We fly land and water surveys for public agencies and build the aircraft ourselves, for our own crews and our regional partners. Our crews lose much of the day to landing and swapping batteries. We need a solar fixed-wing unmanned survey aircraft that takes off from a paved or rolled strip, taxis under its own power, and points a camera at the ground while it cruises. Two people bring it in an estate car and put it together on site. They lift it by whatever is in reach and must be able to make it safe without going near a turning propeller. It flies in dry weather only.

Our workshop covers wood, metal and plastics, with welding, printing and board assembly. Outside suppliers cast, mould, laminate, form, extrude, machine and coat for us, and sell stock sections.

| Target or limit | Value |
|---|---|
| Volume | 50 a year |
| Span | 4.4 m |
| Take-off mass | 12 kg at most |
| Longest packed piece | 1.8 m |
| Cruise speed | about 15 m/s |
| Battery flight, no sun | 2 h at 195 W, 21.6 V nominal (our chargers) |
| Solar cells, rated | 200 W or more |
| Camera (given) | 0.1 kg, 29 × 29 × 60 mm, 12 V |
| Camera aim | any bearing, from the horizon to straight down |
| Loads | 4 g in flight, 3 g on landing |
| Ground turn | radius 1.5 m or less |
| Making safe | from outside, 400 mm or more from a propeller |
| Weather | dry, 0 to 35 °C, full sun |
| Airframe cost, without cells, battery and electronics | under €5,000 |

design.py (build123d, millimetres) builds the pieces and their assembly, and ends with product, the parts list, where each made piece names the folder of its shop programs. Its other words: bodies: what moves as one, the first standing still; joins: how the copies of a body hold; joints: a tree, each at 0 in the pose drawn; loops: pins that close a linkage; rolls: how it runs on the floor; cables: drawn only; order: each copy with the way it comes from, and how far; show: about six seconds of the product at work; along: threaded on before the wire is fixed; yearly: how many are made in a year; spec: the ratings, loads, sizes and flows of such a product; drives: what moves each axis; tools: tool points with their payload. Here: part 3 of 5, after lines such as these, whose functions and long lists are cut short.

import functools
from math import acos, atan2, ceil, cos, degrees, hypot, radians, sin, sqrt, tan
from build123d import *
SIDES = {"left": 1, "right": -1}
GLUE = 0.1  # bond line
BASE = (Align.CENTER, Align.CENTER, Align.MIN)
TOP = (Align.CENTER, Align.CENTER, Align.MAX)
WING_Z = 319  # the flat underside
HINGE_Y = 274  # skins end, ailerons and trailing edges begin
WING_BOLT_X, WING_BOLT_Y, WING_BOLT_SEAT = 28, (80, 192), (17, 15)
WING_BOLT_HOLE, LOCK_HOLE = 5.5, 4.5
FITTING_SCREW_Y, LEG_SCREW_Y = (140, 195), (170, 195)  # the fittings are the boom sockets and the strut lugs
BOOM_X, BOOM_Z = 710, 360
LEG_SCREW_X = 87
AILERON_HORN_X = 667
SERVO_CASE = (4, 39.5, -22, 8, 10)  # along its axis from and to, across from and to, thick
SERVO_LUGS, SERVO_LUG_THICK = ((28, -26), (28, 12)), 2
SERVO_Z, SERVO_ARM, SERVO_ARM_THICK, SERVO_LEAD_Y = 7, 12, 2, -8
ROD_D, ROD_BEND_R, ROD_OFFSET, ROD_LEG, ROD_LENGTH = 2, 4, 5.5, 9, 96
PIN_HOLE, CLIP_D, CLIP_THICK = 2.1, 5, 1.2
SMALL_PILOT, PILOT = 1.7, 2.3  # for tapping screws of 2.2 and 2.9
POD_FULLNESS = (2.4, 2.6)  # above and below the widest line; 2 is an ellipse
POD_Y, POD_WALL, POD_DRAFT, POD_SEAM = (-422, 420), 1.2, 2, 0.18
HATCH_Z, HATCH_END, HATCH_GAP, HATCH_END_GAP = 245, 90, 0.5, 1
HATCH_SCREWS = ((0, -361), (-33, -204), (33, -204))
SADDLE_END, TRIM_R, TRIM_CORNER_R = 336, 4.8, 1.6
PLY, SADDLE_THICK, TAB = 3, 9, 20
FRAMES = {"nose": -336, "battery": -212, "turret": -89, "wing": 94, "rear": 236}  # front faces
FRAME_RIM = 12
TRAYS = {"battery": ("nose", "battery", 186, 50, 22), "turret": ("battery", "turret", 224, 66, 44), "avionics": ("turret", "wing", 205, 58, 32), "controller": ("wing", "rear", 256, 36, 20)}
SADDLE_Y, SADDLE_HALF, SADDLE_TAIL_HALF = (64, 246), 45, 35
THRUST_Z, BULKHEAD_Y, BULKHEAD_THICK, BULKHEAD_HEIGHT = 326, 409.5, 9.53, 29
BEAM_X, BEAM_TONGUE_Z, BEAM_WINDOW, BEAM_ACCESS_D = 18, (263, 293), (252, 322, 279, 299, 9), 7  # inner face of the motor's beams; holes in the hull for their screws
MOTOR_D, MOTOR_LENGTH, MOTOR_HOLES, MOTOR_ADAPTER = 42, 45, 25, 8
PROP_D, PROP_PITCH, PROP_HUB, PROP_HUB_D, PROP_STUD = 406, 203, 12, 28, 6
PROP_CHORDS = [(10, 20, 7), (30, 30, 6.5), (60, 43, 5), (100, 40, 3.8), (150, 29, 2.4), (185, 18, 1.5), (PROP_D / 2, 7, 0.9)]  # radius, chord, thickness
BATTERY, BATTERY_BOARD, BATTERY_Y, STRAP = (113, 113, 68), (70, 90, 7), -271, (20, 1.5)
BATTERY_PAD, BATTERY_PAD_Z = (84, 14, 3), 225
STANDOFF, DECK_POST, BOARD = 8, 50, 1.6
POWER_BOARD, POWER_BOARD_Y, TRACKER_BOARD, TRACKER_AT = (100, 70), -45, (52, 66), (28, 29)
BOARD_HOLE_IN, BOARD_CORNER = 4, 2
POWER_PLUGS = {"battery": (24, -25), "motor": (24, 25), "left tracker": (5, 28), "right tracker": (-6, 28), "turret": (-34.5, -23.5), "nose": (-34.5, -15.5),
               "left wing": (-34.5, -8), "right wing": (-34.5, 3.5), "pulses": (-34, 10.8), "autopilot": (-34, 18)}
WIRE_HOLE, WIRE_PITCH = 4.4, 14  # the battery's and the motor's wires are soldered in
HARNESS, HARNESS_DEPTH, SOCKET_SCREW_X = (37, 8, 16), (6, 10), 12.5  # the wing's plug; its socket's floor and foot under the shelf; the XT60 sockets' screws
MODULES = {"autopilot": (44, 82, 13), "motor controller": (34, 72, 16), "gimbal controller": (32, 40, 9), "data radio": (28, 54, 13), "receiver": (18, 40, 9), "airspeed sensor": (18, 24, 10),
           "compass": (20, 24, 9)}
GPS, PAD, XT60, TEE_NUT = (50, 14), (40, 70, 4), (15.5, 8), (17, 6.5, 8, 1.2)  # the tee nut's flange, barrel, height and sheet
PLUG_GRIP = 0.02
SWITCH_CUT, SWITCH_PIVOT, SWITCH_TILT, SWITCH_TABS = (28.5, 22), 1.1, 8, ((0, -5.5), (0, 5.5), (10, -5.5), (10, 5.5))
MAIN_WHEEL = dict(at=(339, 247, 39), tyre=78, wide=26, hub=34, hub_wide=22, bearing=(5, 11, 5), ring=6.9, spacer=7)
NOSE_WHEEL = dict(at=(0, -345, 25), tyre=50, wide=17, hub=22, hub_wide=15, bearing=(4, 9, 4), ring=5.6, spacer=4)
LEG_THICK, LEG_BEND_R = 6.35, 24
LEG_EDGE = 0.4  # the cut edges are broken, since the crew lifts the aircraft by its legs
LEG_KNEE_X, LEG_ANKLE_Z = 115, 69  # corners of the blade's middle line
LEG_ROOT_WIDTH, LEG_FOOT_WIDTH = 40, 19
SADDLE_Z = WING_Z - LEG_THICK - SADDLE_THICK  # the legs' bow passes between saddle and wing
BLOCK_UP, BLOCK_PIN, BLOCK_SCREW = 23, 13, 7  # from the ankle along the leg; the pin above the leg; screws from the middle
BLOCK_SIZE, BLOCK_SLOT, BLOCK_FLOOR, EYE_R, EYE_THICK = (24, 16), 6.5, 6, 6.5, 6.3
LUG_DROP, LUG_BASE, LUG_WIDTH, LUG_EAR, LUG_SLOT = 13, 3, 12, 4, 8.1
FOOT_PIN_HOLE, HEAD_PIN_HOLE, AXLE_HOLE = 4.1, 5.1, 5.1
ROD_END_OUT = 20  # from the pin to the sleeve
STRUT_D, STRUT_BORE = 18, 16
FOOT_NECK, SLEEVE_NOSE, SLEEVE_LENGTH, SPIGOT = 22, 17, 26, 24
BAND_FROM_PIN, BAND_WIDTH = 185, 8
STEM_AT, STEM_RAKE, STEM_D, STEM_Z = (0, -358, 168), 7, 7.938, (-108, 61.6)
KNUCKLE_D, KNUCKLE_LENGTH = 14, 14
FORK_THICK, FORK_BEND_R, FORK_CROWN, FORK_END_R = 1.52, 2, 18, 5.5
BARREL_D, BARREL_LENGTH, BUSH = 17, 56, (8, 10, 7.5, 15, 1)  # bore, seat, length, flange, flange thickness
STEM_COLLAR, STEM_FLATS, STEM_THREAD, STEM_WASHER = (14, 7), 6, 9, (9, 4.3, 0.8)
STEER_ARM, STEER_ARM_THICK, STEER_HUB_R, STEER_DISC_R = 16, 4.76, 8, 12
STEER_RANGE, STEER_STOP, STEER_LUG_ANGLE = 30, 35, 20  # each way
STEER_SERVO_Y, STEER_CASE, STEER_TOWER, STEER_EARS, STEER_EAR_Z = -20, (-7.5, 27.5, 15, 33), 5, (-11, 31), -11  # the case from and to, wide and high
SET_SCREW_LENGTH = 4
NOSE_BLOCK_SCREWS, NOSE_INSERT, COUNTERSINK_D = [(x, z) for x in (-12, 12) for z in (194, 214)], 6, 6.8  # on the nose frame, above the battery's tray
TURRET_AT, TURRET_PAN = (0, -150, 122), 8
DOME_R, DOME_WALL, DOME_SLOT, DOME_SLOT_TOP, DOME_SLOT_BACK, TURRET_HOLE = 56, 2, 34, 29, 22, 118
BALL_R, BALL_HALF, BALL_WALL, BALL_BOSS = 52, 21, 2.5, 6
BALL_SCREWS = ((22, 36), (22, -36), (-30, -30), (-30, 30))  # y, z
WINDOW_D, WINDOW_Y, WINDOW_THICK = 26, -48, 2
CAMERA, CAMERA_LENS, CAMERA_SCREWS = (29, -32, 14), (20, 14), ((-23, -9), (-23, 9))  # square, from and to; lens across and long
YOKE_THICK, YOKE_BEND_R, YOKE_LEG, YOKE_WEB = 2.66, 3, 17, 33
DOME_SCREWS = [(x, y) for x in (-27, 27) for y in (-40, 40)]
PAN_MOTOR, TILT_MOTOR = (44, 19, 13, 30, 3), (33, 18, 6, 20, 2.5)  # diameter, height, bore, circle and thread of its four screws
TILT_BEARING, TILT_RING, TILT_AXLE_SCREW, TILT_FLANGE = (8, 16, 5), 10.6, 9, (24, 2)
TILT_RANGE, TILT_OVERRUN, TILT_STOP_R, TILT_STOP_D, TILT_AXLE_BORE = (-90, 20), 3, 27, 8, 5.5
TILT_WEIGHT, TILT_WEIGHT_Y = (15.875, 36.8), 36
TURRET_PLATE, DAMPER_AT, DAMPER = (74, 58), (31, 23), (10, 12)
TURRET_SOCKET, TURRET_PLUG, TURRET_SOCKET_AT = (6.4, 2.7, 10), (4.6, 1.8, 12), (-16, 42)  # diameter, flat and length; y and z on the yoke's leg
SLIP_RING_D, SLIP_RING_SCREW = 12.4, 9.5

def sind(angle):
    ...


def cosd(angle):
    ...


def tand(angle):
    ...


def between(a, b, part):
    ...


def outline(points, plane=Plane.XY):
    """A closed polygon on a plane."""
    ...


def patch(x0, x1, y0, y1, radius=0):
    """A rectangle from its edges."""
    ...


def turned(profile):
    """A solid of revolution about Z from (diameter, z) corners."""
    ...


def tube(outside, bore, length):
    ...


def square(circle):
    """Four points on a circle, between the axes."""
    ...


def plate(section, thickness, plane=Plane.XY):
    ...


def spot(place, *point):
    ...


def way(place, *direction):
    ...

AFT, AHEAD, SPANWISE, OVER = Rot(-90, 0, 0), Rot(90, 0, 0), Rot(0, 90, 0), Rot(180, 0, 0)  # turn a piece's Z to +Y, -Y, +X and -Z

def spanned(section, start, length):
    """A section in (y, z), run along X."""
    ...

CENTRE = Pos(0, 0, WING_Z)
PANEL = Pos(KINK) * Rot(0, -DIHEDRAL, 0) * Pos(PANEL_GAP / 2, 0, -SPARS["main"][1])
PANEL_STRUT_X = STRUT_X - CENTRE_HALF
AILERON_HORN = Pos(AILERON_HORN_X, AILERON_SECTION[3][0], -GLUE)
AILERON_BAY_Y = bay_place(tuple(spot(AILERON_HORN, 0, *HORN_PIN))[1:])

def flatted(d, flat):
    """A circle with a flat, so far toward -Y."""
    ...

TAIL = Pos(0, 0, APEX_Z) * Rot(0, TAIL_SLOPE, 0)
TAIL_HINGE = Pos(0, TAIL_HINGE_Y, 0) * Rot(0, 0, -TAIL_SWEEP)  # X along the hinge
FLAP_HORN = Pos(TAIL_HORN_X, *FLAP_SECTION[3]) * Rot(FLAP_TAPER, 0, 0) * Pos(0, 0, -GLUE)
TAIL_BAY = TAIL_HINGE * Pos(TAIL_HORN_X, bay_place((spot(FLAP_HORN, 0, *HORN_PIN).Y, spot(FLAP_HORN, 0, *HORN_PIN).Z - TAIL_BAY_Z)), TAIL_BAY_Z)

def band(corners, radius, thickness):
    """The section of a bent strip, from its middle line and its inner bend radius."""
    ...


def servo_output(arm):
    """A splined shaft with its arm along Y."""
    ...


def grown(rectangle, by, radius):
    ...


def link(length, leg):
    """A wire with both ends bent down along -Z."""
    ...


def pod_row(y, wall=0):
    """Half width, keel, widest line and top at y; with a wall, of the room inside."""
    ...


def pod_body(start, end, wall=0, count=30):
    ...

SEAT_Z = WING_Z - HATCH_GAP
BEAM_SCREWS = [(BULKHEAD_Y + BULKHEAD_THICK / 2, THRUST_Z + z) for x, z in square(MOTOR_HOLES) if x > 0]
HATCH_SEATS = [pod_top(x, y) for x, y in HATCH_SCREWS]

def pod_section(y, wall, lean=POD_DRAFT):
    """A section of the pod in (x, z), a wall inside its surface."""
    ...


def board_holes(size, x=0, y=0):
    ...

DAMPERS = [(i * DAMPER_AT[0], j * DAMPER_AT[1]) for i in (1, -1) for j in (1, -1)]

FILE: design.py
def hull_z(x, y, up):
    """The hull's inside, with its draft, above (1) or below (-1) the widest line."""
    _, half, keel, widest, top = pod_row(y, POD_WALL + GLUE)
    n, high = (POD_FULLNESS[0], top - widest) if up > 0 else (POD_FULLNESS[1], widest - keel)
    return widest + up * (1 - (x / half) ** n) ** (1 / n) * (high - tand(POD_DRAFT) * x)


def beam_section():
    """A tongue through the wing frame and the rear frame, then the hull's whole depth, under the wing and on to the pod's end."""
    (low, high), shoulder = BEAM_TONGUE_Z, FRAMES["rear"] + PLY + GLUE
    edge = lambda start, up: [(y, hull_z(BEAM_X + PLY, y, up)) for y in (between(start, POD_Y[1], k / 8) for k in range(9))]
    with BuildSketch() as beam:
        with BuildLine():
            lower, upper = Spline(*edge(shoulder, -1)), Spline(*edge(SADDLE_END + 20, 1))
            Line(lower @ 1, upper @ 1)
            Polyline(lower @ 0, (shoulder, low), (FRAMES["wing"], low), (FRAMES["wing"], high), (shoulder, high), (shoulder, SADDLE_Z - GLUE), (SADDLE_Y[1] + 1, SADDLE_Z - GLUE),
                     (HINGE_Y, SEAT_Z - 1), (SADDLE_END, SEAT_Z - 1), upper @ 0)
        make_face()
        add(patch(*BEAM_WINDOW), mode=Mode.SUBTRACT)
        with Locations(*BEAM_SCREWS):
            Circle(3.2 / 2, mode=Mode.SUBTRACT)
    return beam.sketch


def make_motor_beam():  # takes thrust and overhang to the frames
    return spanned(beam_section(), -PLY / 2, PLY)


def bulkhead_section():
    """Clear of the hull all round: the cooling air passes above it, the motor's leads below."""
    with BuildSketch() as bulkhead:
        with Locations((0, THRUST_Z)):
            RectangleRounded(2 * BEAM_X, BULKHEAD_HEIGHT, 2)
            Circle(10 / 2, mode=Mode.SUBTRACT)
    return bulkhead.sketch


def make_motor_bulkhead():  # four M3 threads in its sides; it comes out aft with the motor
    with BuildPart() as bulkhead:
        add(plate(bulkhead_section(), BULKHEAD_THICK, Plane.XZ.offset(-BULKHEAD_THICK)))
        for x, z in square(MOTOR_HOLES):
            with Locations((x, BULKHEAD_THICK / 2, THRUST_Z + z)):
                Cylinder(3.4 / 2, BULKHEAD_THICK, rotation=(90, 0, 0), mode=Mode.SUBTRACT)
                Cylinder(3 / 2, BEAM_X, rotation=(0, 90 if x > 0 else -90, 0), align=BASE, mode=Mode.SUBTRACT)
    return bulkhead.part


INSERT_DROP = POD_WALL + 0.6  # from the hatch's outside to the insert


def hatch_support(seats, y0, y1, foot):
    """Bosses under the hatch, on a bracket that is bonded to a frame."""
    with BuildPart() as support:
        add(foot)
        with Locations(*seats):
            Cylinder(10 / 2, 12, align=TOP)
        add(pod_body(y0, y1, POD_WALL + 0.02, 4), mode=Mode.INTERSECT)
        with Locations(*seats):
            Cylinder(4 / 2, INSERT_DROP + 6, align=TOP, mode=Mode.SUBTRACT)
    return support.part


def make_hatch_post():
    y, (_, top_y, top_z) = FRAMES["nose"] - GLUE, spot(HATCH_SEATS[0], 0, 0, -9)
    with BuildPart() as foot:
        add(spanned(outline([(y, HATCH_Z - 12), (y, HATCH_Z + 2), (top_y, top_z + 4), (top_y - 2, top_z - 4), (y - 3, HATCH_Z - 12)]), -6.5, 13))
        with Locations((0, y - 1, HATCH_Z - 8)):
            Box(28, 2, 14)
        with Locations(STEM):  # a driver reaches the steering arm's screw
            Cylinder(7 / 2, 2 * BARREL_LENGTH, align=BASE, mode=Mode.SUBTRACT)
    return hatch_support(HATCH_SEATS[:1], HATCH_SCREWS[0][1] - 15, y + 5, foot.part)


def make_hatch_bridge():
    y = FRAMES["battery"] + PLY + GLUE
    with BuildSketch() as arch:
        add(pod_section(y, POD_WALL + 1))
        add(pod_section(y, FRAME_RIM, 0), mode=Mode.SUBTRACT)
        add(patch(-44, 44, HATCH_Z, BOOM_Z), mode=Mode.INTERSECT)
    return hatch_support(HATCH_SEATS[1:], y - 5, y + 20, plate(arch.sketch, 4.5, Plane.XZ.offset(-y - 4.5)))


def board(size):
    with BuildPart() as bare:
        with BuildSketch():
            RectangleRounded(*size, BOARD_CORNER)
            with Locations(*board_holes(size)):
                Circle(3.2 / 2, mode=Mode.SUBTRACT)
        extrude(amount=BOARD)
    return bare.part


def make_power_board():
    with BuildPart() as bare:
        add(board(POWER_BOARD))
        with Locations(POWER_PLUGS["battery"], POWER_PLUGS["motor"]):
            with Locations((0, 0), (WIRE_PITCH, 0)):
                Hole(WIRE_HOLE / 2)
    return bare.part


def make_tracker_board():
    return board(TRACKER_BOARD)


def make_battery():  # six by six upright cells of 18.6 x 65.3 in a shrunk sleeve, with the protection board on top
    with BuildPart() as pack:
        with BuildSketch():
            RectangleRounded(*BATTERY[:2], 10)
        extrude(amount=BATTERY[2])
        fillet(pack.edges().group_by(Axis.Z)[-1], 2)
        with BuildSketch(Plane.XY.offset(BATTERY[2])):
            RectangleRounded(*BATTERY_BOARD[:2], 4)
        extrude(amount=BATTERY_BOARD[2])
    return pack.part


def make_battery_pad():  # the battery stands between two of them
    with BuildPart() as pad:
        Box(*BATTERY_PAD, align=BASE)
    return pad.part


def make_battery_strap():  # round the battery and its tray
    half, tray = BATTERY[0] / 2, TRAYS["battery"][3]
    left = [(tray, -PLY), (half, 0), (half, BATTERY[2] - 1.17), (half - 1.17, BATTERY[2]), (BATTERY_BOARD[0] / 2, BATTERY[2] + BATTERY_BOARD[2])]
    inside = outline([*left, *[(-x, z) for x, z in left[::-1]]])
    with BuildSketch() as loop:
        offset(inside, STRAP[1])
        add(inside, mode=Mode.SUBTRACT)
    return plate(loop.sketch, STRAP[0], Plane.XZ.offset(-STRAP[0] / 2))


def module(name):
    """A cased unit with a keyed socket in each end."""
    wide, long, high = MODULES[name]
    with BuildPart() as case:
        with BuildSketch():
            RectangleRounded(wide, long, 3)
        extrude(amount=high)
        chamfer(case.edges().group_by(Axis.Z)[-1], 1)
        with Locations((0, long / 2, high / 2), (0, -long / 2, high / 2)):
            Box(wide / 2, 4, 4, mode=Mode.SUBTRACT)
    return case.part


def make_autopilot():
    return module("autopilot")


def make_motor_controller():
    return module("motor controller")


def make_gimbal_controller():
    return module("gimbal controller")


def make_data_radio():
    return module("data radio")


def make_receiver():
    return module("receiver")


def make_airspeed_sensor():
    return module("airspeed sensor")


def make_compass():
    return module("compass")


def make_satellite_receiver():
    return turned([(0, 0), (GPS[0], 0), (GPS[0], GPS[1] - 4), (GPS[0] - 10, GPS[1]), (0, GPS[1])])


def make_autopilot_pad():
    return plate(patch(-PAD[0] / 2, PAD[0] / 2, -PAD[1] / 2, PAD[1] / 2, 3), PAD[2])


def xt60(by=0):
    """The keyed outline of an XT60 plug."""
    x, y = XT60[0] / 2 + by, XT60[1] / 2 + by
    return outline([(-x, -y), (x - 2.5, -y), (x, 2.5 - y), (x, y - 2.5), (x - 2.5, y), (-x, y)])


def make_deck_socket():  # two M3 threads
    with BuildPart() as socket:
        Box(XT60[0] + 4, XT60[1] + 4, 16, align=TOP)
        extrude(patch(-17, 17, -8, 8, 3), -3.5)
        extrude(xt60(), -8, mode=Mode.SUBTRACT)
        with Locations((SOCKET_SCREW_X, 0), (-SOCKET_SCREW_X, 0)):
            Hole(3 / 2)
    return socket.part


def harness_outline(by=0):
    """Keyed by one cut corner."""
    x, y = HARNESS[0] / 2 + by, HARNESS[1] / 2 + by
    return outline([(-x, -y), (x, -y), (x, y - 2), (x - 2, y), (-x, y)])


def make_harness_socket():
    floor, foot = HARNESS_DEPTH
    with BuildPart() as socket:
        Box(HARNESS[0] + 3, HARNESS[1] + 3, foot, align=TOP)
        Box(HARNESS[0] + 9, HARNESS[1] + 7, 2, align=BASE)
        add(plate(harness_outline(), HARNESS[2], Plane.XY.offset(-floor)), mode=Mode.SUBTRACT)
    return socket.part


def make_harness_plug():  # all of the wing's leads end in it
    return plate(harness_outline(PLUG_GRIP), HARNESS[2])


def make_arming_plug():  # a bridge across the motor controller's supply, pulled out to stop the motor
    with BuildPart() as plug:
        add(plate(xt60(PLUG_GRIP), 18))
        with BuildSketch(Plane.XZ):
            with Locations((0, 23)):
                RectangleRounded(XT60[0] - 3, 14, 4)
                Circle(3, mode=Mode.SUBTRACT)
        extrude(amount=2, both=True)
    return plug.part


def make_battery_plug():
    with BuildPart() as plug:
        add(plate(xt60(PLUG_GRIP), 16))
        add(plate(xt60(0.8), 6, Plane.XY.offset(12)))
    return plug.part


def make_array_switch_housing():  # rocker switch 31 x 25
    long, wide = SWITCH_CUT
    with BuildPart() as housing:
        Box(31, 25, 2.2, align=BASE)
        Box(long - 0.3, wide - 0.3, 17, align=TOP)
        with BuildSketch(Plane.XZ):  # snap wedges
            for end in (1, -1):
                add(outline([(end * (long / 2 - 0.2), -2.6), (end * (long / 2 + 0.55), -PLY - 0.5), (end * (long / 2 - 0.2), -11)]))
        extrude(amount=4.8, both=True)
        with Locations((0, 0, -5.6)):
            Box(long - 2.3, wide - 1.7, 10, align=BASE, mode=Mode.SUBTRACT)
        with Locations(Pos(0, 0, SWITCH_PIVOT) * AFT):
            Cylinder(0.65, wide - 0.8, mode=Mode.SUBTRACT)
        with Locations(*[(x, y, -17) for x, y in SWITCH_TABS]):
            Box(0.8, 6.3, 9, align=TOP)
    return housing.part


def make_array_switch_rocker():
    r, top = SWITCH_CUT[0] / 2 - 1.3, 1.4
    with BuildPart() as rocker:
        with BuildSketch(Plane.XZ):
            Circle(r)
            add(outline([(0, top), (r, top + r * tand(SWITCH_TILT)), (r, -2), (-r, -2), (-r, top + r * tand(SWITCH_TILT))]), mode=Mode.INTERSECT)
        extrude(amount=SWITCH_CUT[1] / 2 - 1, both=True)
        with Locations(AFT):
            Cylinder(0.6, SWITCH_CUT[1] - 0.9)
    return rocker.part


MOTOR = Pos(0, BULKHEAD_Y + BULKHEAD_THICK, THRUST_Z) * AFT
PROP_SEAT = MOTOR_LENGTH + MOTOR_ADAPTER


def make_motor_stator():  # outrunner 3520: base with four M3 threads, bearing tube and wound core
    with BuildPart() as stator:
        add(turned([(5.05, 0), (34, 0), (MOTOR_D - 4, 7), (14, 7), (14, 13), (35, 13), (35, 35), (14, 35), (14, MOTOR_LENGTH - 4.1), (5.05, MOTOR_LENGTH - 4.1)]))
        with Locations(*square(MOTOR_HOLES)):
            Cylinder(3 / 2, 6, align=BASE, mode=Mode.SUBTRACT)
    return stator.part


def make_motor_rotor():  # bell with its magnets, shaft and M6 propeller stud
    with BuildPart() as rotor:
        add(turned([(0, 1), (5, 1), (5, MOTOR_LENGTH - 4), (36, MOTOR_LENGTH - 4), (36, 8), (MOTOR_D, 8), (MOTOR_D, MOTOR_LENGTH - 4), (MOTOR_D - 10, MOTOR_LENGTH), (20, MOTOR_LENGTH),
                    (20, PROP_SEAT), (PROP_STUD, PROP_SEAT), (PROP_STUD, PROP_SEAT + PROP_HUB + 10), (0, PROP_SEAT + PROP_HUB + 10)]))
        with Locations((0, 0, MOTOR_LENGTH)):
            with PolarLocations(14, 6):
                Cylinder(3, 10, mode=Mode.SUBTRACT)
    return rotor.part


def make_propeller():  # two blades of constant pitch; it pushes when it turns anticlockwise, seen from behind, which tightens its nut
    sections = []
    for r, chord, thick in PROP_CHORDS:
        twist = degrees(atan2(PROP_PITCH, radians(360) * r)) if r > PROP_HUB_D / 2 else 20
        plane = Plane((r, 0, PROP_HUB / 2), x_dir=(0, -cosd(twist), sind(twist)), z_dir=(1, 0, 0))
        nose, tail = (-0.45 * chord, 0), (0.55 * chord, 0)
        back = Edge.make_bezier(*[plane.from_local_coords(p) for p in (nose, (-0.4 * chord, thick), (0.1 * chord, thick), tail)])
        face = Edge.make_bezier(*[plane.from_local_coords(p) for p in (tail, (0.3 * chord, -thick / 3), (-0.43 * chord, -thick / 3), nose)])
        sections.append(Wire([back, face]))
    with BuildPart() as propeller:
        Cylinder(PROP_HUB_D / 2, PROP_HUB, align=BASE)
        with PolarLocations(0, 2):
            add(Solid.make_loft(sections))
        Hole(PROP_STUD / 2 + 0.03)
    return propeller.part


def make_spinner_nut():
    with BuildPart() as nut:
        with BuildSketch(Plane.XZ):
            with BuildLine():
                Bezier((11, 0), (11, 12), (5, 24), (0, 24))
                Polyline((0, 24), (0, 12), (PROP_STUD / 2, 12), (PROP_STUD / 2, 0), (11, 0))
            make_face()
        revolve(axis=Axis.Z)
        with Locations(Pos(0, 0, 16) * SPANWISE):  # for a tommy bar
            Cylinder(3 / 2, 22, mode=Mode.SUBTRACT)
    return nut.part


# ================================================================ landing gear
def wheel_stack(wheel):
    """Across both bearings and all three spacers."""
    return 2 * wheel["bearing"][2] + 3 * wheel["spacer"]


def hub_profile(wheel):
    """Dished on both sides; the bearings' outer rings stop on the shoulders between them."""
    seat, width = wheel["bearing"][1] - 0.01, wheel["bearing"][2]
    rim, face, shoulder = wheel["hub"], wheel["hub_wide"] / 2, wheel["spacer"] / 2
    half = [(rim, face - 0.5), (rim - 1, face), (rim - 4, face), (seat + 3, shoulder + width), (seat + 0.6, shoulder + width), (seat, shoulder + width - 0.3), (seat, shoulder), (seat - 1.4, shoulder)]
    return [*half, *[(d, -z) for d, z in half[::-1]]]


def make_main_hub():
    return turned(hub_profile(MAIN_WHEEL))


def make_nose_hub():
    return turned(hub_profile(NOSE_WHEEL))


def tyre(wheel):
    bead, tread, wall, rim = wheel["hub"] / 2 + GLUE / 2, wheel["tyre"] / 2, wheel["wide"] / 2, wheel["hub_wide"] / 2
    shoulder = 0.8 * wall
    with BuildPart() as ring:
        with BuildSketch(Plane.XZ) as section:
            add(outline([(bead, -rim), (bead + 3, -wall), (tread, -wall), (tread, wall), (bead + 3, wall), (bead, rim)]))
            fillet(section.vertices().group_by(Axis.X)[-1], shoulder)
        revolve(axis=Axis.Z)
    return ring.part


def make_main_tyre():
    return tyre(MAIN_WHEEL)


def make_nose_tyre():
    return tyre(NOSE_WHEEL)


def spacer_profile(wheel):
    bore, outside = wheel["bearing"][0] + 0.1, wheel["ring"] + 0.1
    return [(outside, 0), (outside, wheel["spacer"]), (bore, wheel["spacer"]), (bore, 0)]


def make_main_spacer():
    return turned(spacer_profile(MAIN_WHEEL))


def make_nose_spacer():
    return turned(spacer_profile(NOSE_WHEEL))


# The leg's middle line in (x, z): centre, knee, ankle and axle
LEG_FOOT_X = MAIN_WHEEL["at"][0] - wheel_stack(MAIN_WHEEL) / 2 - LEG_THICK / 2
LEG_LINE = [(0, WING_Z - LEG_THICK / 2), (LEG_KNEE_X, WING_Z - LEG_THICK / 2), (LEG_FOOT_X, LEG_ANKLE_Z), (LEG_FOOT_X, MAIN_WHEEL["at"][2])]
LEG_SLOPE = degrees(atan2(LEG_LINE[1][1] - LEG_ANKLE_Z, LEG_FOOT_X - LEG_KNEE_X))
LEG_SETBACK = [(LEG_BEND_R + LEG_THICK / 2) * tand(angle / 2) for angle in (LEG_SLOPE, 90 - LEG_SLOPE)]
BLADE = Pos(LEG_KNEE_X, 0, LEG_LINE[1][1]) * Rot(0, LEG_SLOPE, 0) * Pos(LEG_SETBACK[0], 0, 0)  # X runs down the straight between the bends
BLADE_LENGTH = hypot(LEG_LINE[1][1] - LEG_ANKLE_Z, LEG_FOOT_X - LEG_KNEE_X) - sum(LEG_SETBACK)
LEG_Y = (sum(LEG_SCREW_Y) / 2, MAIN_WHEEL["at"][1])
BLOCK_ALONG = BLADE_LENGTH + LEG_SETBACK[1] - BLOCK_UP
BLOCK_SEAT = BLADE * Pos(BLOCK_ALONG, between(*LEG_Y, BLOCK_ALONG / BLADE_LENGTH), LEG_THICK / 2)
LUG = PANEL * Pos(PANEL_STRUT_X, sum(FITTING_SCREW_Y) / 2, 0)
STRUT_ENDS = spot(BLOCK_SEAT, 0, 0, BLOCK_PIN), spot(LUG, 0, 0, -LUG_DROP)
STRUT_WAY, STRUT_LENGTH = (STRUT_ENDS[1] - STRUT_ENDS[0]).normalized(), (STRUT_ENDS[1] - STRUT_ENDS[0]).length
FOOT_PIN_WAY = way(BLOCK_SEAT, 0, 0, 1).cross(STRUT_WAY).normalized()
BLOCK = Location(Plane(BLOCK_SEAT.position, x_dir=FOOT_PIN_WAY.cross(way(BLOCK_SEAT, 0, 0, 1)), z_dir=way(BLOCK_SEAT, 0, 0, 1)))  # its pin lies square to the strut
STRUT = Location(Plane(STRUT_ENDS[0], x_dir=FOOT_PIN_WAY.cross(STRUT_WAY), z_dir=STRUT_WAY))
STRUT_TOP = Location(Plane(STRUT_ENDS[1], x_dir=Vector(0, 1, 0).cross(STRUT_WAY), z_dir=STRUT_WAY))
BLADE_HOLES = [tuple(spot(BLADE.inverse() * BLOCK, x, 0, 0))[:2] for x in (-BLOCK_SCREW, BLOCK_SCREW)]
BLADE_OUTLINE = [(0, LEG_Y[0] - LEG_ROOT_WIDTH / 2), (BLADE_LENGTH, LEG_Y[1] - LEG_FOOT_WIDTH / 2), (BLADE_LENGTH, LEG_Y[1] + LEG_FOOT_WIDTH / 2), (0, LEG_Y[0] + LEG_ROOT_WIDTH / 2)]


def leg_section(width, place):
    """Across the leg, square to the X of a place on its middle line."""
    with BuildSketch() as section:
        Rectangle(width, LEG_THICK)
        chamfer(section.vertices(), LEG_EDGE)
    return place * Plane.YZ.location * section.sketch


def make_leg_bow():  # both legs, tapered spring blades swept back to the axles
    _, y, z = MAIN_WHEEL["at"]
    knee, ankle, axle = BLADE * Pos(0, LEG_Y[0], 0), BLADE * Pos(BLADE_LENGTH, y, 0), Pos(LEG_FOOT_X, y, z) * SPANWISE
    bend_axis = lambda place: Axis(spot(place, 0, 0, -LEG_BEND_R - LEG_THICK / 2), (0, 1, 0))
    root, corners = leg_section(LEG_ROOT_WIDTH, knee), [spot(BLADE, *corner, 0) for corner in BLADE_OUTLINE]
    front, rear = corners[1] - corners[0], corners[2] - corners[3]
    with BuildPart() as eye:
        Cylinder(LEG_FOOT_WIDTH / 2, LEG_THICK, rotation=(0, 0, 90))
        chamfer(eye.edges().filter_by(GeomType.CIRCLE), LEG_EDGE)
    with BuildPart() as bow:
        extrude(root, front.length, dir=front)
        extrude(root, rear.length, dir=rear, mode=Mode.INTERSECT)
        revolve(root, -bend_axis(knee), LEG_SLOPE)
        extrude(leg_section(LEG_ROOT_WIDTH, Pos(0, LEG_Y[0], LEG_LINE[0][1])), LEG_KNEE_X - LEG_SETBACK[0], dir=(1, 0, 0))
        revolve(leg_section(LEG_FOOT_WIDTH, ankle), bend_axis(ankle), 90 - LEG_SLOPE)
        extrude(leg_section(LEG_FOOT_WIDTH, axle), LEG_ANKLE_Z - LEG_SETBACK[1] - z, dir=(0, 0, 1))
        with Locations(axle):
            add(eye.part)
            Cylinder(AXLE_HOLE / 2, LEG_THICK, mode=Mode.SUBTRACT)
        with Locations(*[(LEG_SCREW_X, v, LEG_LINE[0][1]) for v in LEG_SCREW_Y], *[BLADE * Pos(at) for at in BLADE_HOLES]):
            Cylinder(4.5 / 2, LEG_THICK, mode=Mode.SUBTRACT)
        with Locations((WING_BOLT_X, WING_BOLT_Y[1], LEG_LINE[0][1])):
            Cylinder(WING_BOLT_HOLE / 2, LEG_THICK, mode=Mode.SUBTRACT)
        mirror(about=Plane.YZ)
    return bow.part

def block_section():
    half, r = BLOCK_SIZE[0] / 2, EYE_R + 0.5
    rise = BLOCK_PIN - BLOCK_FLOOR
    slope = degrees(atan2(rise, half) + atan2(r, sqrt(half ** 2 + rise ** 2 - r * r)))  # the flanks are tangent to the round
    x, z = r * sind(slope), BLOCK_PIN + r * cosd(slope)
    with BuildSketch() as section:
        with BuildLine():
            Polyline((-x, z), (-half, BLOCK_FLOOR), (-half, 0), (half, 0), (half, BLOCK_FLOOR), (x, z))
            ThreePointArc((x, z), (0, BLOCK_PIN + r), (-x, z))
        make_face()
    return section.sketch


def make_axle_block():  # the fork that takes the strut's foot; two M4 threads underneath
    with BuildPart() as block:
        add(plate(block_section(), BLOCK_SIZE[1], Plane.XZ.offset(-BLOCK_SIZE[1] / 2)))
        with Locations((0, 0, BLOCK_FLOOR)):
            Box(BLOCK_SIZE[0], BLOCK_SLOT, 2 * BLOCK_PIN, align=BASE, mode=Mode.SUBTRACT)
        with Locations(Pos(0, 0, BLOCK_PIN) * AFT):
            Hole(FOOT_PIN_HOLE / 2)
        with Locations((BLOCK_SCREW, 0), (-BLOCK_SCREW, 0)):
            Cylinder(4 / 2, BLOCK_FLOOR, align=BASE, mode=Mode.SUBTRACT)
    return block.part


LUG_PITCH = FITTING_SCREW_Y[1] - FITTING_SCREW_Y[0]


def make_strut_lug():
    with BuildPart() as lug:
        with BuildSketch():
            SlotCenterToCenter(LUG_PITCH, LUG_WIDTH, rotation=90)
        extrude(amount=-LUG_BASE)
        with BuildSketch(Plane.XZ):
            add(patch(-LUG_WIDTH / 2, LUG_WIDTH / 2, -LUG_DROP, 0))
            with Locations((0, -LUG_DROP)):
                Circle(LUG_WIDTH / 2)
                Circle(HEAD_PIN_HOLE / 2, mode=Mode.SUBTRACT)
        extrude(amount=LUG_SLOT / 2 + LUG_EAR, both=True)
        with Locations((0, 0, -LUG_BASE)):
            Box(LUG_WIDTH, LUG_SLOT, 2 * LUG_DROP, align=TOP, mode=Mode.SUBTRACT)
        with Locations((0, LUG_PITCH / 2), (0, -LUG_PITCH / 2)):
            Hole(4.5 / 2)
    return lug.part


SPIGOT_D = STRUT_BORE - 2 * GLUE
STRUT_TUBE = STRUT_LENGTH - FOOT_NECK - ROD_END_OUT - SLEEVE_NOSE - SLEEVE_LENGTH
EYE_FLAT = 12  # from the pin to the end of the flats


def spigot(z):
    """The end that is bonded into the strut's tube, from its shoulder on."""
    return [(STRUT_D, z), (SPIGOT_D, z), (SPIGOT_D, z + SPIGOT - 0.6), (SPIGOT_D - 1.2, z + SPIGOT)]


FOOT_PROFILE = [(2 * EYE_R, 0), (2 * EYE_R, EYE_FLAT + 1), (STRUT_D, FOOT_NECK - 2), *spigot(FOOT_NECK)]
SLEEVE_PROFILE = [(9, 0), (10, 0.5), (STRUT_D, SLEEVE_NOSE), *spigot(SLEEVE_NOSE + SLEEVE_LENGTH)]
SLEEVE_BORE, SLEEVE_THREAD = 13, 18
BAND_PROFILE = [(STRUT_D + 2, 0), (STRUT_D + 3, 0.5), (STRUT_D + 3, BAND_WIDTH - 0.5), (STRUT_D + 2, BAND_WIDTH), (STRUT_D + 2 * GLUE, BAND_WIDTH), (STRUT_D + 2 * GLUE, 0)]


def make_strut_foot():
    with BuildPart() as foot:
        add(turned([(0, 0), *FOOT_PROFILE, (0, FOOT_PROFILE[-1][1])]))
        Sphere(EYE_R)
        with Locations(*[(0, side * (EYE_THICK / 2 + 5), EYE_FLAT) for side in (1, -1)]):
            Box(20, 10, 30, align=TOP, mode=Mode.SUBTRACT)
        with Locations(AFT):
            Hole(FOOT_PIN_HOLE / 2)
    return foot.part


def make_strut_sleeve():  # M5 for the rod end, by which the wing's twist is set
    end = SLEEVE_PROFILE[-1][1]
    return turned([*SLEEVE_PROFILE, (SLEEVE_BORE, end), (SLEEVE_BORE, SLEEVE_THREAD + SLEEVE_BORE / 2 / tand(59)), (5, SLEEVE_THREAD + 5 / 2 / tand(59)), (5, 0)])


def make_strut_tube():
    return tube(STRUT_D, STRUT_BORE, STRUT_TUBE)


def make_strut_band():
    return turned(BAND_PROFILE)


def make_rod_end_body():  # M5, male
    with BuildPart() as body:
        with Locations(AFT):
            Cylinder(18 / 2, 6)
        fillet(body.edges().filter_by(GeomType.CIRCLE), 0.9)
        add(turned([(0, -7.3), (5.8, -7.3), (5.6, -9.8), (5, -13), (5, -32.2), (3.8, -33), (0, -33)]))
        Sphere(11.17 / 2, mode=Mode.SUBTRACT)
    return body.part


def make_rod_end_ball():
    with BuildPart() as ball:
        Sphere(11.11 / 2)
        Box(12, 8, 12, mode=Mode.INTERSECT)
        with Locations(AFT):
            Hole(5 / 2)
    return ball.part


# Nose leg: Z runs up the raked stem from the keel, Y aft
STEM = Pos(STEM_AT) * Rot(-STEM_RAKE, 0, 0)
NOSE_AXLE = tuple(spot(STEM.inverse(), *NOSE_WHEEL["at"]))[1:]
FORK_INSIDE = wheel_stack(NOSE_WHEEL)
FORK_FLAT_Z = STEM_Z[0] - FORK_THICK - FORK_BEND_R  # where the cheeks leave their bends
STEER_ARM_Z = BARREL_LENGTH + BUSH[4] + 0.1
STEER_TOP = STEER_ARM_Z + STEER_ARM_THICK
STEER_SERVO = Pos(0, STEER_SERVO_Y, STEER_TOP - SERVO_ARM_THICK / 2)
STEER_LEG = ROD_LEG + STEER_ARM_THICK - SERVO_ARM_THICK
STEER_ROD = Pos(STEER_ARM, STEER_SERVO_Y / 2, STEER_TOP + ROD_OFFSET - SERVO_ARM_THICK / 2) * Rot(0, 0, 90)
STEER_LUGS = [STEER_SERVO * Pos(x, 0, STEER_EAR_Z) for x in STEER_EARS]  # the screws' seats, which face the hatch


def steering_case_plan(by=0):
    near, far, wide, _ = STEER_CASE
    return grown((near, far, -wide / 2, wide / 2), by, 1.5)


def make_steering_servo_case():
    wide, high = STEER_CASE[2:]
    with BuildPart() as case:
        add(plate(steering_case_plan(), high - STEER_TOWER, Plane.XY.offset(-SERVO_CASE[0] - high)))
        with BuildSketch(Plane.XY.offset(STEER_EAR_Z)):
            add(patch(STEER_EARS[0] - 3, STEER_EARS[1] + 3, -wide / 2, wide / 2, 2))
            with Locations(*[(x, 0) for x in STEER_EARS]):
                Circle(2.4 / 2, mode=Mode.SUBTRACT)
        extrude(amount=-SERVO_LUG_THICK)
        with Locations((0, 0, -SERVO_CASE[0])):
            Cylinder(wide / 2 - 0.5, STEER_TOWER, align=TOP)
            Cylinder(5.1 / 2, 6, align=TOP, mode=Mode.SUBTRACT)
    return case.part


def make_steering_servo_output():
    return servo_output(STEER_ARM)


def make_nose_stem():  # two flats drive it; M4 for the screw that keeps the arm on
    length = STEM_Z[1] - STEM_Z[0]
    with BuildPart() as stem:
        Cylinder(STEM_D / 2, length, align=BASE)
        with Locations(*[(0, side * (STEM_FLATS + STEM_D) / 2, STEER_ARM_Z - STEM_Z[0]) for side in (1, -1)]):
            Box(STEM_D, STEM_D, STEER_ARM_THICK, align=BASE, mode=Mode.SUBTRACT)
        with Locations((0, 0, length)):
            add(turned([(0, 0), (4, 0), (4, -STEM_THREAD), (3.3, -STEM_THREAD), (3.3, -STEM_THREAD - 2.8), (0, -STEM_THREAD - 3.8)]), mode=Mode.SUBTRACT)
    return stem.part


KNUCKLE_PROFILE = [(KNUCKLE_D, 0), (KNUCKLE_D, KNUCKLE_LENGTH - 2), (KNUCKLE_D - 3, KNUCKLE_LENGTH), (BUSH[0], KNUCKLE_LENGTH), (BUSH[0], 0)]
COLLAR_PROFILE = [(STEM_COLLAR[0] - 0.8, 0), (STEM_COLLAR[0], 0.4), (STEM_COLLAR[0], STEM_COLLAR[1] - 0.4), (STEM_COLLAR[0] - 0.8, STEM_COLLAR[1]), (BUSH[0], STEM_COLLAR[1]), (BUSH[0], 0)]


def make_knuckle():  # welded to the stem and to the fork
    return turned(KNUCKLE_PROFILE)


def fork_cheek():
    """From the bend down to the trailing axle, in (y, z)."""
    with BuildSketch() as cheek:
        y, z = NOSE_AXLE
        lean = degrees(atan2(y, FORK_FLAT_Z - z))
        dy, dz = FORK_END_R * cosd(lean), FORK_END_R * sind(lean)
        add(outline([(-FORK_CROWN / 2, FORK_FLAT_Z), (-FORK_CROWN / 2, FORK_FLAT_Z - 3), (y - dy, z - dz), (y + dy, z + dz), (FORK_CROWN / 2, FORK_FLAT_Z - 3), (FORK_CROWN / 2, FORK_FLAT_Z)]))
        with Locations(NOSE_AXLE):
            Circle(FORK_END_R)
            Circle(4.1 / 2, mode=Mode.SUBTRACT)
    return cheek.sketch


def make_nose_fork():
    x, z = (FORK_INSIDE + FORK_THICK) / 2, STEM_Z[0] - FORK_THICK / 2
    with BuildPart() as fork:
        add(plate(band([(-x, FORK_FLAT_Z - 1), (-x, z), (x, z), (x, FORK_FLAT_Z - 1)], FORK_BEND_R, FORK_THICK), FORK_CROWN, Plane.XZ.offset(-FORK_CROWN / 2)))
        for side in SIDES.values():
            add(spanned(fork_cheek(), side * x - FORK_THICK / 2, FORK_THICK))
    return fork.part


def make_stem_collar():  # welded to the stem on its underside; carries the nose's weight into the lower bush
    return turned(COLLAR_PROFILE)


def sector(inner, outer, angle):
    """Part of a ring, so many degrees to each side of -X."""
    with BuildSketch() as ring:
        Circle(outer)
        Circle(inner, mode=Mode.SUBTRACT)
        add(outline([(0, 0), (-outer, outer * tand(angle)), (-outer - 1, 0), (-outer, -outer * tand(angle))]), mode=Mode.INTERSECT)
    return ring.sketch


def steering_arm_section():
    """The ends of the notch in its hub stop on the nose block's lug."""
    with BuildSketch() as arm:
        Circle(STEER_DISC_R)
        SlotCenterPoint((STEER_ARM / 2, 0), (STEER_ARM, 0), 7)
        add(sector(STEER_HUB_R, STEER_DISC_R + 1, STEER_STOP + STEER_LUG_ANGLE), mode=Mode.SUBTRACT)
        with BuildSketch(mode=Mode.SUBTRACT):
            Circle(STEM_D / 2 + GLUE)
            Rectangle(2 * STEM_D, STEM_FLATS + GLUE, mode=Mode.INTERSECT)
    return arm.sketch


def make_steering_arm():
    with BuildPart() as arm:
        add(plate(steering_arm_section(), STEER_ARM_THICK))
        with Locations((STEER_ARM, 0)):
            Hole(PIN_HOLE / 2)
    return arm.part


def make_steering_rod():
    return link(-STEER_SERVO_Y, STEER_LEG)


def make_nose_block():  # carries the stem's bushes, the steering servo and the steering's stop on the nose frame; built in place
    face = FRAMES["nose"]
    foot, head = spot(STEM, 0, 0, 6), spot(STEM, 0, 0, BARREL_LENGTH - 3)
    shelf = Plane(STEM * STEER_SERVO).offset(STEER_EAR_Z - SERVO_LUG_THICK)
    with BuildPart() as block:
        with Locations(STEM):
            Cylinder(BARREL_D / 2, BARREL_LENGTH, align=BASE)
        add(spanned(outline([(foot.Y, foot.Z), (face, foot.Z), (face, head.Z), (head.Y, head.Z)]), -4, 8))
        add(plate(patch(-17, 17, foot.Z, head.Z, 4), 4, Plane.XZ.offset(-face)))
        with Locations(*[Pos(x, face, z) * AFT for x, z in NOSE_BLOCK_SCREWS]):
            Cylinder(8 / 2, NOSE_INSERT + 2, align=TOP)
        with BuildSketch(shelf):
            add(patch(STEER_EARS[0] - 3.5, STEER_EARS[1] + 3.5, -10, 10, 4))
            add(patch(STEER_EARS[0] - 3.5, 14, 0, 3 - STEER_SERVO_Y, 4))
            add(steering_case_plan(0.3), mode=Mode.SUBTRACT)
        extrude(amount=-6)
        add(plate(sector(STEER_HUB_R + 0.3, STEER_DISC_R + 2, STEER_LUG_ANGLE), STEER_EAR_Z - 2 * SERVO_LUG_THICK, Plane(STEM).offset(STEER_TOP)))
        with Locations(*[STEM * lug for lug in STEER_LUGS]):
            Cylinder(SMALL_PILOT / 2, 10, align=TOP, mode=Mode.SUBTRACT)
        with Locations(*[Pos(x, face, z) * AFT for x, z in NOSE_BLOCK_SCREWS]):
            Cylinder(4 / 2, NOSE_INSERT + 2, align=TOP, mode=Mode.SUBTRACT)
        with Locations(STEM):
            Cylinder(BUSH[1] / 2, BARREL_LENGTH, align=BASE, mode=Mode.SUBTRACT)
    return block.part


def make_steering_bush():
    bore, seat, length, flange, thick = BUSH
    return turned([(bore, thick), (flange, thick), (flange, 0), (seat, 0), (seat, thick - length + 0.5), (seat - 0.6, thick - length), (bore, thick - length)])


# ================================================================ turret: Y is the line of sight reversed, X the tilt axis
TURRET = Pos(TURRET_AT)
PAN = TURRET * Rot(0, 0, TURRET_PAN)
TURRET_BASE_Z = TRAYS["turret"][2] - TURRET_AT[2] - DAMPER[1] - YOKE_THICK
YOKE_Z = TURRET_BASE_Z - PAN_MOTOR[1] - YOKE_THICK  # the web's underside
YOKE_INSIDE = BALL_HALF + TILT_MOTOR[1]
BEARING_FACE = BALL_HALF + BALL_BOSS
AXLE_SHANK = YOKE_INSIDE + YOKE_THICK - BEARING_FACE
SLIP_RING_SCREWS = [(SLIP_RING_SCREW, 0), (-SLIP_RING_SCREW, 0)]
SLIP_RING_STUB = 7


def make_turret_dome():  # turns with the yoke; the camera looks out through its slot
    with BuildPart() as dome:
        for r, mode in ((DOME_R, Mode.ADD), (DOME_R - DOME_WALL, Mode.SUBTRACT)):
            with BuildSketch(Plane.XZ):
                with BuildLine():
                    RadiusArc((r, 0), (0, -r), r)
                    Polyline((0, -r), (0, YOKE_Z), (r, YOKE_Z), (r, 0))
                make_face()
            revolve(axis=Axis.Z, mode=mode)
        with BuildSketch(Plane.XY.offset(YOKE_Z)):
            for x, y in DOME_SCREWS:
                with Locations(Pos(x, y) * Rot(0, 0, degrees(atan2(y, x)))):
                    Circle(4)
                    Rectangle(DOME_R - 1 - hypot(x, y), 8, align=(Align.MIN, Align.CENTER))
        extrude(amount=-11)
        with Locations(*[(x, y, YOKE_Z) for x, y in DOME_SCREWS]):
            Cylinder(PILOT / 2, 11, align=TOP, mode=Mode.SUBTRACT)
        add(plate(patch(-DOME_SLOT / 2, DOME_SLOT / 2, -2 * DOME_R, DOME_SLOT_TOP, 8), DOME_R, Plane.XZ), mode=Mode.SUBTRACT)
        add(plate(patch(-DOME_SLOT / 2, DOME_SLOT / 2, -DOME_R, DOME_SLOT_BACK, 8), DOME_R, Plane.XY.offset(-DOME_R - 1)), mode=Mode.SUBTRACT)
    return dome.part


def ball_half(side):
    """Half of the camera's drum, with seats for the window and the counterweight, and four bosses."""
    with BuildPart() as half:
        with Locations(SPANWISE):
            Sphere(BALL_R)
        with BuildPart(mode=Mode.SUBTRACT):
            with Locations(SPANWISE):
                Sphere(BALL_R - BALL_WALL)
            Box(2 * (BALL_HALF - BALL_WALL), 2 * BALL_R, 2 * BALL_R, mode=Mode.INTERSECT)
            with Locations(*[Pos(0, y, z) * SPANWISE for y, z in BALL_SCREWS]):
                Cylinder(9 / 2, 2 * BALL_HALF, mode=Mode.SUBTRACT)
            with Locations(Pos(0, WINDOW_Y + 1.5, 0) * AFT):
                Cylinder(WINDOW_D / 2 + 3, 5, align=TOP, mode=Mode.SUBTRACT)
            with Locations(Pos(side * (BALL_HALF - BALL_WALL - 4), TILT_WEIGHT_Y, 0) * Rot(0, side * 90, 0)):
                add(tube(TILT_WEIGHT[0] + 8, TILT_WEIGHT[0] + 3 * GLUE, 5), mode=Mode.SUBTRACT)
        with Locations((side * BALL_HALF / 2, 0)):
            Box(BALL_HALF, 3 * BALL_R, 3 * BALL_R, mode=Mode.INTERSECT)
        with Locations(Pos(0, WINDOW_Y, 0) * AFT):
            Cylinder(WINDOW_D / 2 + GLUE, 6, align=TOP, mode=Mode.SUBTRACT)
            Cylinder(WINDOW_D / 2 - 2, 6, mode=Mode.SUBTRACT)
    return half.part


BALL_BOSSES = [Pos(0, y, z) * Rot(0, -90, 0) for y, z in BALL_SCREWS]  # Z points to the bearing side
BALL_SCREW_SEAT = 3.5
LEG_EDGE_ANGLE = degrees(acos((YOKE_LEG + TILT_STOP_D / 2) / TILT_STOP_R))  # from +Y, where a stop meets the rear edge of the yoke's leg
TILT_STOPS = (LEG_EDGE_ANGLE + TILT_RANGE[0] - TILT_OVERRUN, 180 - LEG_EDGE_ANGLE + TILT_RANGE[1] + TILT_OVERRUN)


def make_ball_motor_half():  # screwed to the tilt motor; carries the camera
    with BuildPart() as half:
        add(ball_half(1))
        with Locations(*BALL_BOSSES):
            Cylinder(5.4 / 2, 1.5, align=BASE)
            Cylinder(PILOT / 2, 16, mode=Mode.SUBTRACT)
        with Locations(*[Pos(CAMERA[0] / 2, y, z) * SPANWISE for y, z in CAMERA_SCREWS]):
            Cylinder(7 / 2, BALL_HALF - CAMERA[0] / 2, align=BASE)
        with Locations(*[Pos(BALL_HALF, y, z) * SPANWISE for y, z in (*CAMERA_SCREWS, *square(TILT_MOTOR[3]))]):
            Cylinder(2.8 / 2, BALL_HALF, mode=Mode.SUBTRACT)
    return half.part


def make_ball_bearing_half():  # seat for a 688 bearing; two posts stop the tilt on the yoke's leg
    _, seat, width = TILT_BEARING
    with BuildPart() as half:
        add(ball_half(-1))
        with Locations(*BALL_BOSSES):
            Cylinder(6 / 2, 1.7, align=BASE, mode=Mode.SUBTRACT)
            Cylinder(3.2 / 2, BALL_HALF, align=BASE, mode=Mode.SUBTRACT)
            with Locations((0, 0, BALL_SCREW_SEAT)):
                Cylinder(6.2 / 2, BALL_HALF, align=BASE, mode=Mode.SUBTRACT)
        with Locations(*[Rot(angle, 0, 0) * Pos(-BALL_HALF, TILT_STOP_R, 0) * SPANWISE for angle in TILT_STOPS]):
            Cylinder(TILT_STOP_D / 2, YOKE_INSIDE + 2 - BALL_HALF, align=TOP)
        with Locations(Pos(-BEARING_FACE, 0, 0) * SPANWISE):
            Cylinder(seat / 2 + 3, BALL_BOSS, align=BASE)
            add(turned([(0, 0), (seat + 1, 0), (seat + GLUE, 0.5), (seat + GLUE, width), (seat - 2.5, width), (seat - 2.5, 12), (0, 12)]), mode=Mode.SUBTRACT)
    return half.part


def make_tilt_weight():  # balances the camera
    with BuildPart() as weight:
        Cylinder(TILT_WEIGHT[0] / 2, TILT_WEIGHT[1])
    return weight.part


def make_camera_window():
    return turned([(0, 0), (WINDOW_D, 0), (WINDOW_D, WINDOW_THICK), (0, WINDOW_THICK)])


def make_camera():
    size, front, back = CAMERA
    with BuildPart() as camera:
        add(plate(patch(-size / 2, size / 2, -size / 2, size / 2, 1.5), back - front, Plane.XZ.offset(-back)))
        with Locations(Pos(0, front, 0) * AFT):
            Cylinder(CAMERA_LENS[0] / 2, CAMERA_LENS[1], align=TOP)
        with Locations(*[Pos(size / 2, y, z) * SPANWISE for y, z in CAMERA_SCREWS]):
            Cylinder(2.5 / 2, 4.5, align=TOP, mode=Mode.SUBTRACT)
    return camera.part


def make_turret_socket():  # on the slip ring's lead; it passes the hole in the yoke's web
    with BuildPart() as socket:
        extrude(flatted(*TURRET_SOCKET[:2]), -TURRET_SOCKET[2])
        extrude(flatted(*TURRET_PLUG[:2]), -TURRET_PLUG[2] / 2, mode=Mode.SUBTRACT)
    return socket.part


def make_turret_plug():  # on the camera's lead; it passes the tilt axle's bore
    d, flat, length = TURRET_PLUG
    return plate(flatted(d + 2 * PLUG_GRIP, flat + PLUG_GRIP), length, Plane.XY.offset(-length / 2))


def gimbal_stator(motor):
    """The base with its encoder and the hollow spindle; the mounting face is Z = 0."""
    d, height, bore, circle, thread = motor
    with BuildPart() as stator:
        add(turned([(bore, 0), (d, 0), (d, 5.5), (bore + 7, 5.5), (bore + 7, 6), (bore + 5, 6), (bore + 5, height - 1.1), (bore, height - 1.1)]))
        with Locations(*square(circle)):
            Cylinder(thread / 2, 4.5, align=BASE, mode=Mode.SUBTRACT)
        with Locations((d / 2, 0, 3)):  # keyed socket for the phases and the encoder
            Box(6, 6.5, 3, mode=Mode.SUBTRACT)
    return stator.part


def gimbal_rotor(motor):
    d, height, bore, circle, thread = motor
    with BuildPart() as rotor:
        add(turned([(bore + 5.06, 6.05), (d, 6.05), (d, height - 1), (d - 2, height), (bore, height), (bore, height - 1), (bore + 5.06, height - 1)]))
        with Locations(*[(x, y, height) for x, y in square(circle)]):
            Cylinder(thread / 2, 4.5, align=TOP, mode=Mode.SUBTRACT)
    return rotor.part


def make_pan_stator():
    return gimbal_stator(PAN_MOTOR)


def make_pan_rotor():
    return gimbal_rotor(PAN_MOTOR)


def make_tilt_stator():
    return gimbal_stator(TILT_MOTOR)


def make_tilt_rotor():
    return gimbal_rotor(TILT_MOTOR)


def yoke_web():
    with BuildSketch() as web:
        Circle(DOME_R - DOME_WALL - 0.5)
        Rectangle(2 * YOKE_WEB, 2 * DOME_R, mode=Mode.INTERSECT)
        Circle(SLIP_RING_STUB / 2 + GLUE, mode=Mode.SUBTRACT)
        with Locations((0, 36), (0, -36)):
            SlotOverall(36, 20, mode=Mode.SUBTRACT)
        with Locations(*square(PAN_MOTOR[3]), *DOME_SCREWS):
            Circle(3.3 / 2, mode=Mode.SUBTRACT)
    return web.sketch


# Holes in the yoke's legs: y, z, diameter
YOKE_HOLES = {1: [(0, 0, TILT_MOTOR[2] + 2), *[(y, z, 2.8) for y, z in square(TILT_MOTOR[3])]], -1: [(0, 0, TILT_RING + 0.1)]}
AXLE_SCREWS = [(TILT_AXLE_SCREW, 0), (-TILT_AXLE_SCREW, 0)]


def make_yoke():  # two M2.5 threads for the tilt axle
    x, z = YOKE_INSIDE + YOKE_THICK / 2, YOKE_Z + YOKE_THICK / 2
    with BuildPart() as yoke:
        add(plate(yoke_web(), YOKE_THICK, Plane.XY.offset(YOKE_Z)))
        for side in SIDES.values():
            add(plate(band([(side * YOKE_WEB, z), (side * x, z), (side * x, 0)], YOKE_BEND_R, YOKE_THICK), 2 * YOKE_LEG, Plane.XZ.offset(-YOKE_LEG)))
            with Locations(Pos(side * x, 0, 0) * SPANWISE):
                Cylinder(YOKE_LEG, YOKE_THICK)
            for u, v, d in YOKE_HOLES[side] + [(u, v, 2.5) for u, v in AXLE_SCREWS if side < 0]:
                with Locations(Pos(side * x, u, v) * SPANWISE):
                    Cylinder(d / 2, YOKE_THICK, mode=Mode.SUBTRACT)
    return yoke.part


AXLE_PROFILE = [(TILT_FLANGE[0], -TILT_FLANGE[1]), (TILT_FLANGE[0], 0), (TILT_RING, 0), (TILT_RING, AXLE_SHANK), (TILT_BEARING[0], AXLE_SHANK), (TILT_BEARING[0], AXLE_SHANK + TILT_BEARING[2] - 0.3),
                (TILT_BEARING[0] - 0.6, AXLE_SHANK + TILT_BEARING[2]), (TILT_AXLE_BORE, AXLE_SHANK + TILT_BEARING[2]), (TILT_AXLE_BORE, -TILT_FLANGE[1])]


def make_tilt_axle():  # hollow for the camera's leads
    with BuildPart() as axle:
        add(turned(AXLE_PROFILE))
        with Locations(*[(v, u) for u, v in AXLE_SCREWS]):
            Hole(2.8 / 2)
    return axle.part


def turret_base_section():
    """Short enough to leave the dome's screws open from above."""
    with BuildSketch() as base:
        RectangleRounded(*TURRET_PLATE, 6)
        Circle(SLIP_RING_D / 2 + 0.2, mode=Mode.SUBTRACT)
        with PolarLocations(TURRET_PLATE[0] / 2, 2):
            RectangleRounded(24, 22, 6, mode=Mode.SUBTRACT)
        with Locations(*square(PAN_MOTOR[3]), *DAMPERS):
            Circle(3.3 / 2, mode=Mode.SUBTRACT)
    return base.sketch


def make_turret_base():  # two M2 threads for the slip ring
    with BuildPart() as base:
        add(plate(turret_base_section(), YOKE_THICK))
        with Locations(*SLIP_RING_SCREWS):
            Hole(2 / 2)
    return base.part


SLIP_RING_LENGTH = PAN_MOTOR[1] - 1


def make_slip_ring_body():
    with BuildPart() as body:
        add(turned([(0, 2), (24, 2), (24, 0), (SLIP_RING_D, 0), (SLIP_RING_D, -SLIP_RING_LENGTH), (5.06, -SLIP_RING_LENGTH), (5.06, -4), (0, -4)]))
        with Locations(*SLIP_RING_SCREWS):
            Hole(2.3 / 2)
    return body.part


def make_slip_ring_rotor():
    end = YOKE_Z - TURRET_BASE_Z - YOKE_THICK
    return turned([(0, -4.1), (5, -4.1), (5, -SLIP_RING_LENGTH - 0.1), (SLIP_RING_STUB, -SLIP_RING_LENGTH - 0.1), (SLIP_RING_STUB, end), (0, end)])


def make_damper():  # rubber, with an M3 thread in each end
    d, height = DAMPER
    return turned([(3, 0), (d, 0), (d, 2), (d - 2, height / 2), (d, height - 2), (d, height), (3, height), (3, height - 4.5), (0, height - 4.5), (0, 4.5), (3, 4.5)])


# ================================================================ standard parts
HEADS = {"ISO4762": {2: (3.8, 2), 4: (7, 4), 5: (8.5, 5)}, "ISO7380": {2.5: (4.7, 1.4), 3: (5.7, 1.65), 4: (7.6, 2.2)}, "ISO10642": {3: (6.72, 1.86)}, "TAPPING": {2.2: (4.2, 1.83), 2.9: (5.5, 2.41)}}
NUTS = {"ISO10511 M4": (4, 7, 3.2, 5), "ISO7040 M5": (5, 8, 4.7, 6.2), "ISO4035 M5": (5, 8, 2.5, 2.5)}  # thread, across flats, hexagon's and whole height
# Screws in metal threads go in with medium thread lock, which is not listed as a join
SCREWS = {"Wing bolt": "ISO4762 M5x35", "Panel lock screw": "ISO7380 M4x25", "Nacelle screw": "ISO4762 M4x25", "Hardpoint screw": "ISO7380 M4x16", "Boom screw": "ISO7380 M4x8",
          "Axle block screw": "ISO7380 M4x12", "Strut foot pin": "ISO4762 M4x25", "Strut head pin": "ISO4762 M5x25", "Main axle bolt": "ISO4762 M5x40", "Nose axle bolt": "ISO4762 M4x30",
          "Servo screw": "TAPPING 2.2x6.5", "Cover screw": "TAPPING 2.2x6.5", "Apex screw": "TAPPING 2.2x6.5", "Guide screw": "TAPPING 2.2x6.5", "Nose block screw": "ISO10642 M3x12", "Dome screw": "TAPPING 2.9x9.5",
          "Ball screw": "TAPPING 2.9x9.5", "Standoff screw": "ISO7380 M3x6", "Board screw": "ISO7380 M3x6", "Deck screw": "ISO7380 M3x6", "Hatch screw": "ISO7380 M3x6", "Damper screw": "ISO7380 M3x6",
          "Pan motor screw": "ISO7380 M3x6", "Motor screw": "ISO7380 M3x14", "Tilt screw": "ISO7380 M2.5x6", "Camera screw": "ISO7380 M2.5x10", "Slip ring screw": "ISO4762 M2x4",
          "Bulkhead screw": "ISO7380 M3x8", "Socket screw": "ISO7380 M3x8", "Steering screw": "ISO7380 M4x8"}


def make_screw(name):
    standard, size = SCREWS[name].split()
    d, length = (float(v) for v in size.lstrip("M").split("x"))
    head, high = HEADS[standard][d]
    crown = [(head, 0.9 * high), (0.9 * head, high)] if standard == "ISO4762" else [(head, 0.15 * high), (0.9 * head, 0.4 * high), (0.5 * head, high)]
    top = [(d, -high), (head, 0), (0, 0)] if standard == "ISO10642" else [(d, 0), (head, 0), *crown, (0, high)]
    with BuildPart() as screw:
        add(turned([(0, -length), (0.76 * d, -length), (d, 0.12 * d - length), *top]))
        with BuildSketch(Plane.XY.offset(top[-1][1])):
            RegularPolygon(0.22 * head, 6)
        extrude(amount=-0.55 * high, mode=Mode.SUBTRACT)
    return screw.part


def make_set_screw():
    return turned([(0, 0), (3, 0), (3, 0.36 - SET_SCREW_LENGTH), (2.3, -SET_SCREW_LENGTH), (0, -SET_SCREW_LENGTH)])


def hexagon(flats, height):
    with BuildPart() as bar:
        with BuildSketch():
            RegularPolygon(flats / 2, 6, major_radius=False)
        extrude(amount=height)
    return bar.part


def make_nut(size):
    d, flats, height, whole = NUTS[size]
    with BuildPart() as nut:
        add(hexagon(flats, height))
        Cylinder(0.47 * flats, whole, align=BASE)
        Hole(d / 2)
    return nut.part


def make_standoff():
    with BuildPart() as standoff:
        add(hexagon(5.5, STANDOFF))
        Hole(3 / 2)
    return standoff.part


def make_deck_post():
    with BuildPart() as post:
        add(hexagon(5.5, DECK_POST))
        Cylinder(3 / 2, 6, align=TOP)
        with Locations((0, 0, DECK_POST)):
            Cylinder(3 / 2, 6, align=TOP, mode=Mode.SUBTRACT)
    return post.part


def make_tee_nut():
    flange, barrel, height, sheet = TEE_NUT
    return turned([(5, sheet), (flange, sheet), (flange, 0), (barrel, 0), (barrel, sheet - height), (5, sheet - height)])


def make_insert(length):
    return turned([(3, 0), (4, 0), (4, -length), (3, -length)])


def make_steering_washer():
    return tube(*STEM_WASHER)


HATCH_WASHER, HATCH_WASHER_SQUEEZE = 1, 0.2


def make_hatch_washer():
    return tube(7, 3, HATCH_WASHER)


def make_inner_ring(bearing, ring):
    return tube(ring, bearing[0], bearing[2])


def make_outer_ring(bearing, ring):
    _, outside, width = bearing
    return turned([(outside, 0), (outside, width), (outside - 1.4, width), (outside - 1.4, width - 0.3), (ring + 0.1, width - 0.3), (ring + 0.1, 0.3), (outside - 1.4, 0.3), (outside - 1.4, 0)])


# ================================================================ where the copies stand; on paired lists the left ones come first
def across(*xs):
    return [Pos(side * x, 0, 0) for side in SIDES.values() for x in xs]


def in_section(place):
    """A place in the wing's section, for a piece that runs along the span."""
    return Plane.YZ.location * place * Rot(0, -90, 0)


def rod_place(a, b, out):
    """A pushrod whose legs pass through two pins from the side that out points to."""
    return Location(Plane((a + b) / 2 + out * ROD_OFFSET, x_dir=b - a, z_dir=out))


def wheel_places(wheel):
    """Along the axle from the wheel's middle: the bearings and the spacers."""
    gap, width = wheel["spacer"], wheel["bearing"][2]
    return [Pos(0, 0, z) for z in (-gap / 2 - width, gap / 2)], [Pos(0, 0, k * (gap + width) - gap / 2) for k in (-1, 0, 1)]


HARDPOINTS = [CENTRE * Pos(LEG_SCREW_X, 0, 0), CENTRE * Pos(BOOM_X, 0, 0), PANEL * Pos(PANEL_STRUT_X, 0, 0)]
AILERON_BAY = PANEL * Pos(AILERON_HORN_X, AILERON_BAY_Y, 0)
BAYS, HORNS = [AILERON_BAY, TAIL * TAIL_BAY], [PANEL * AILERON_HORN, TAIL * TAIL_HINGE * FLAP_HORN]
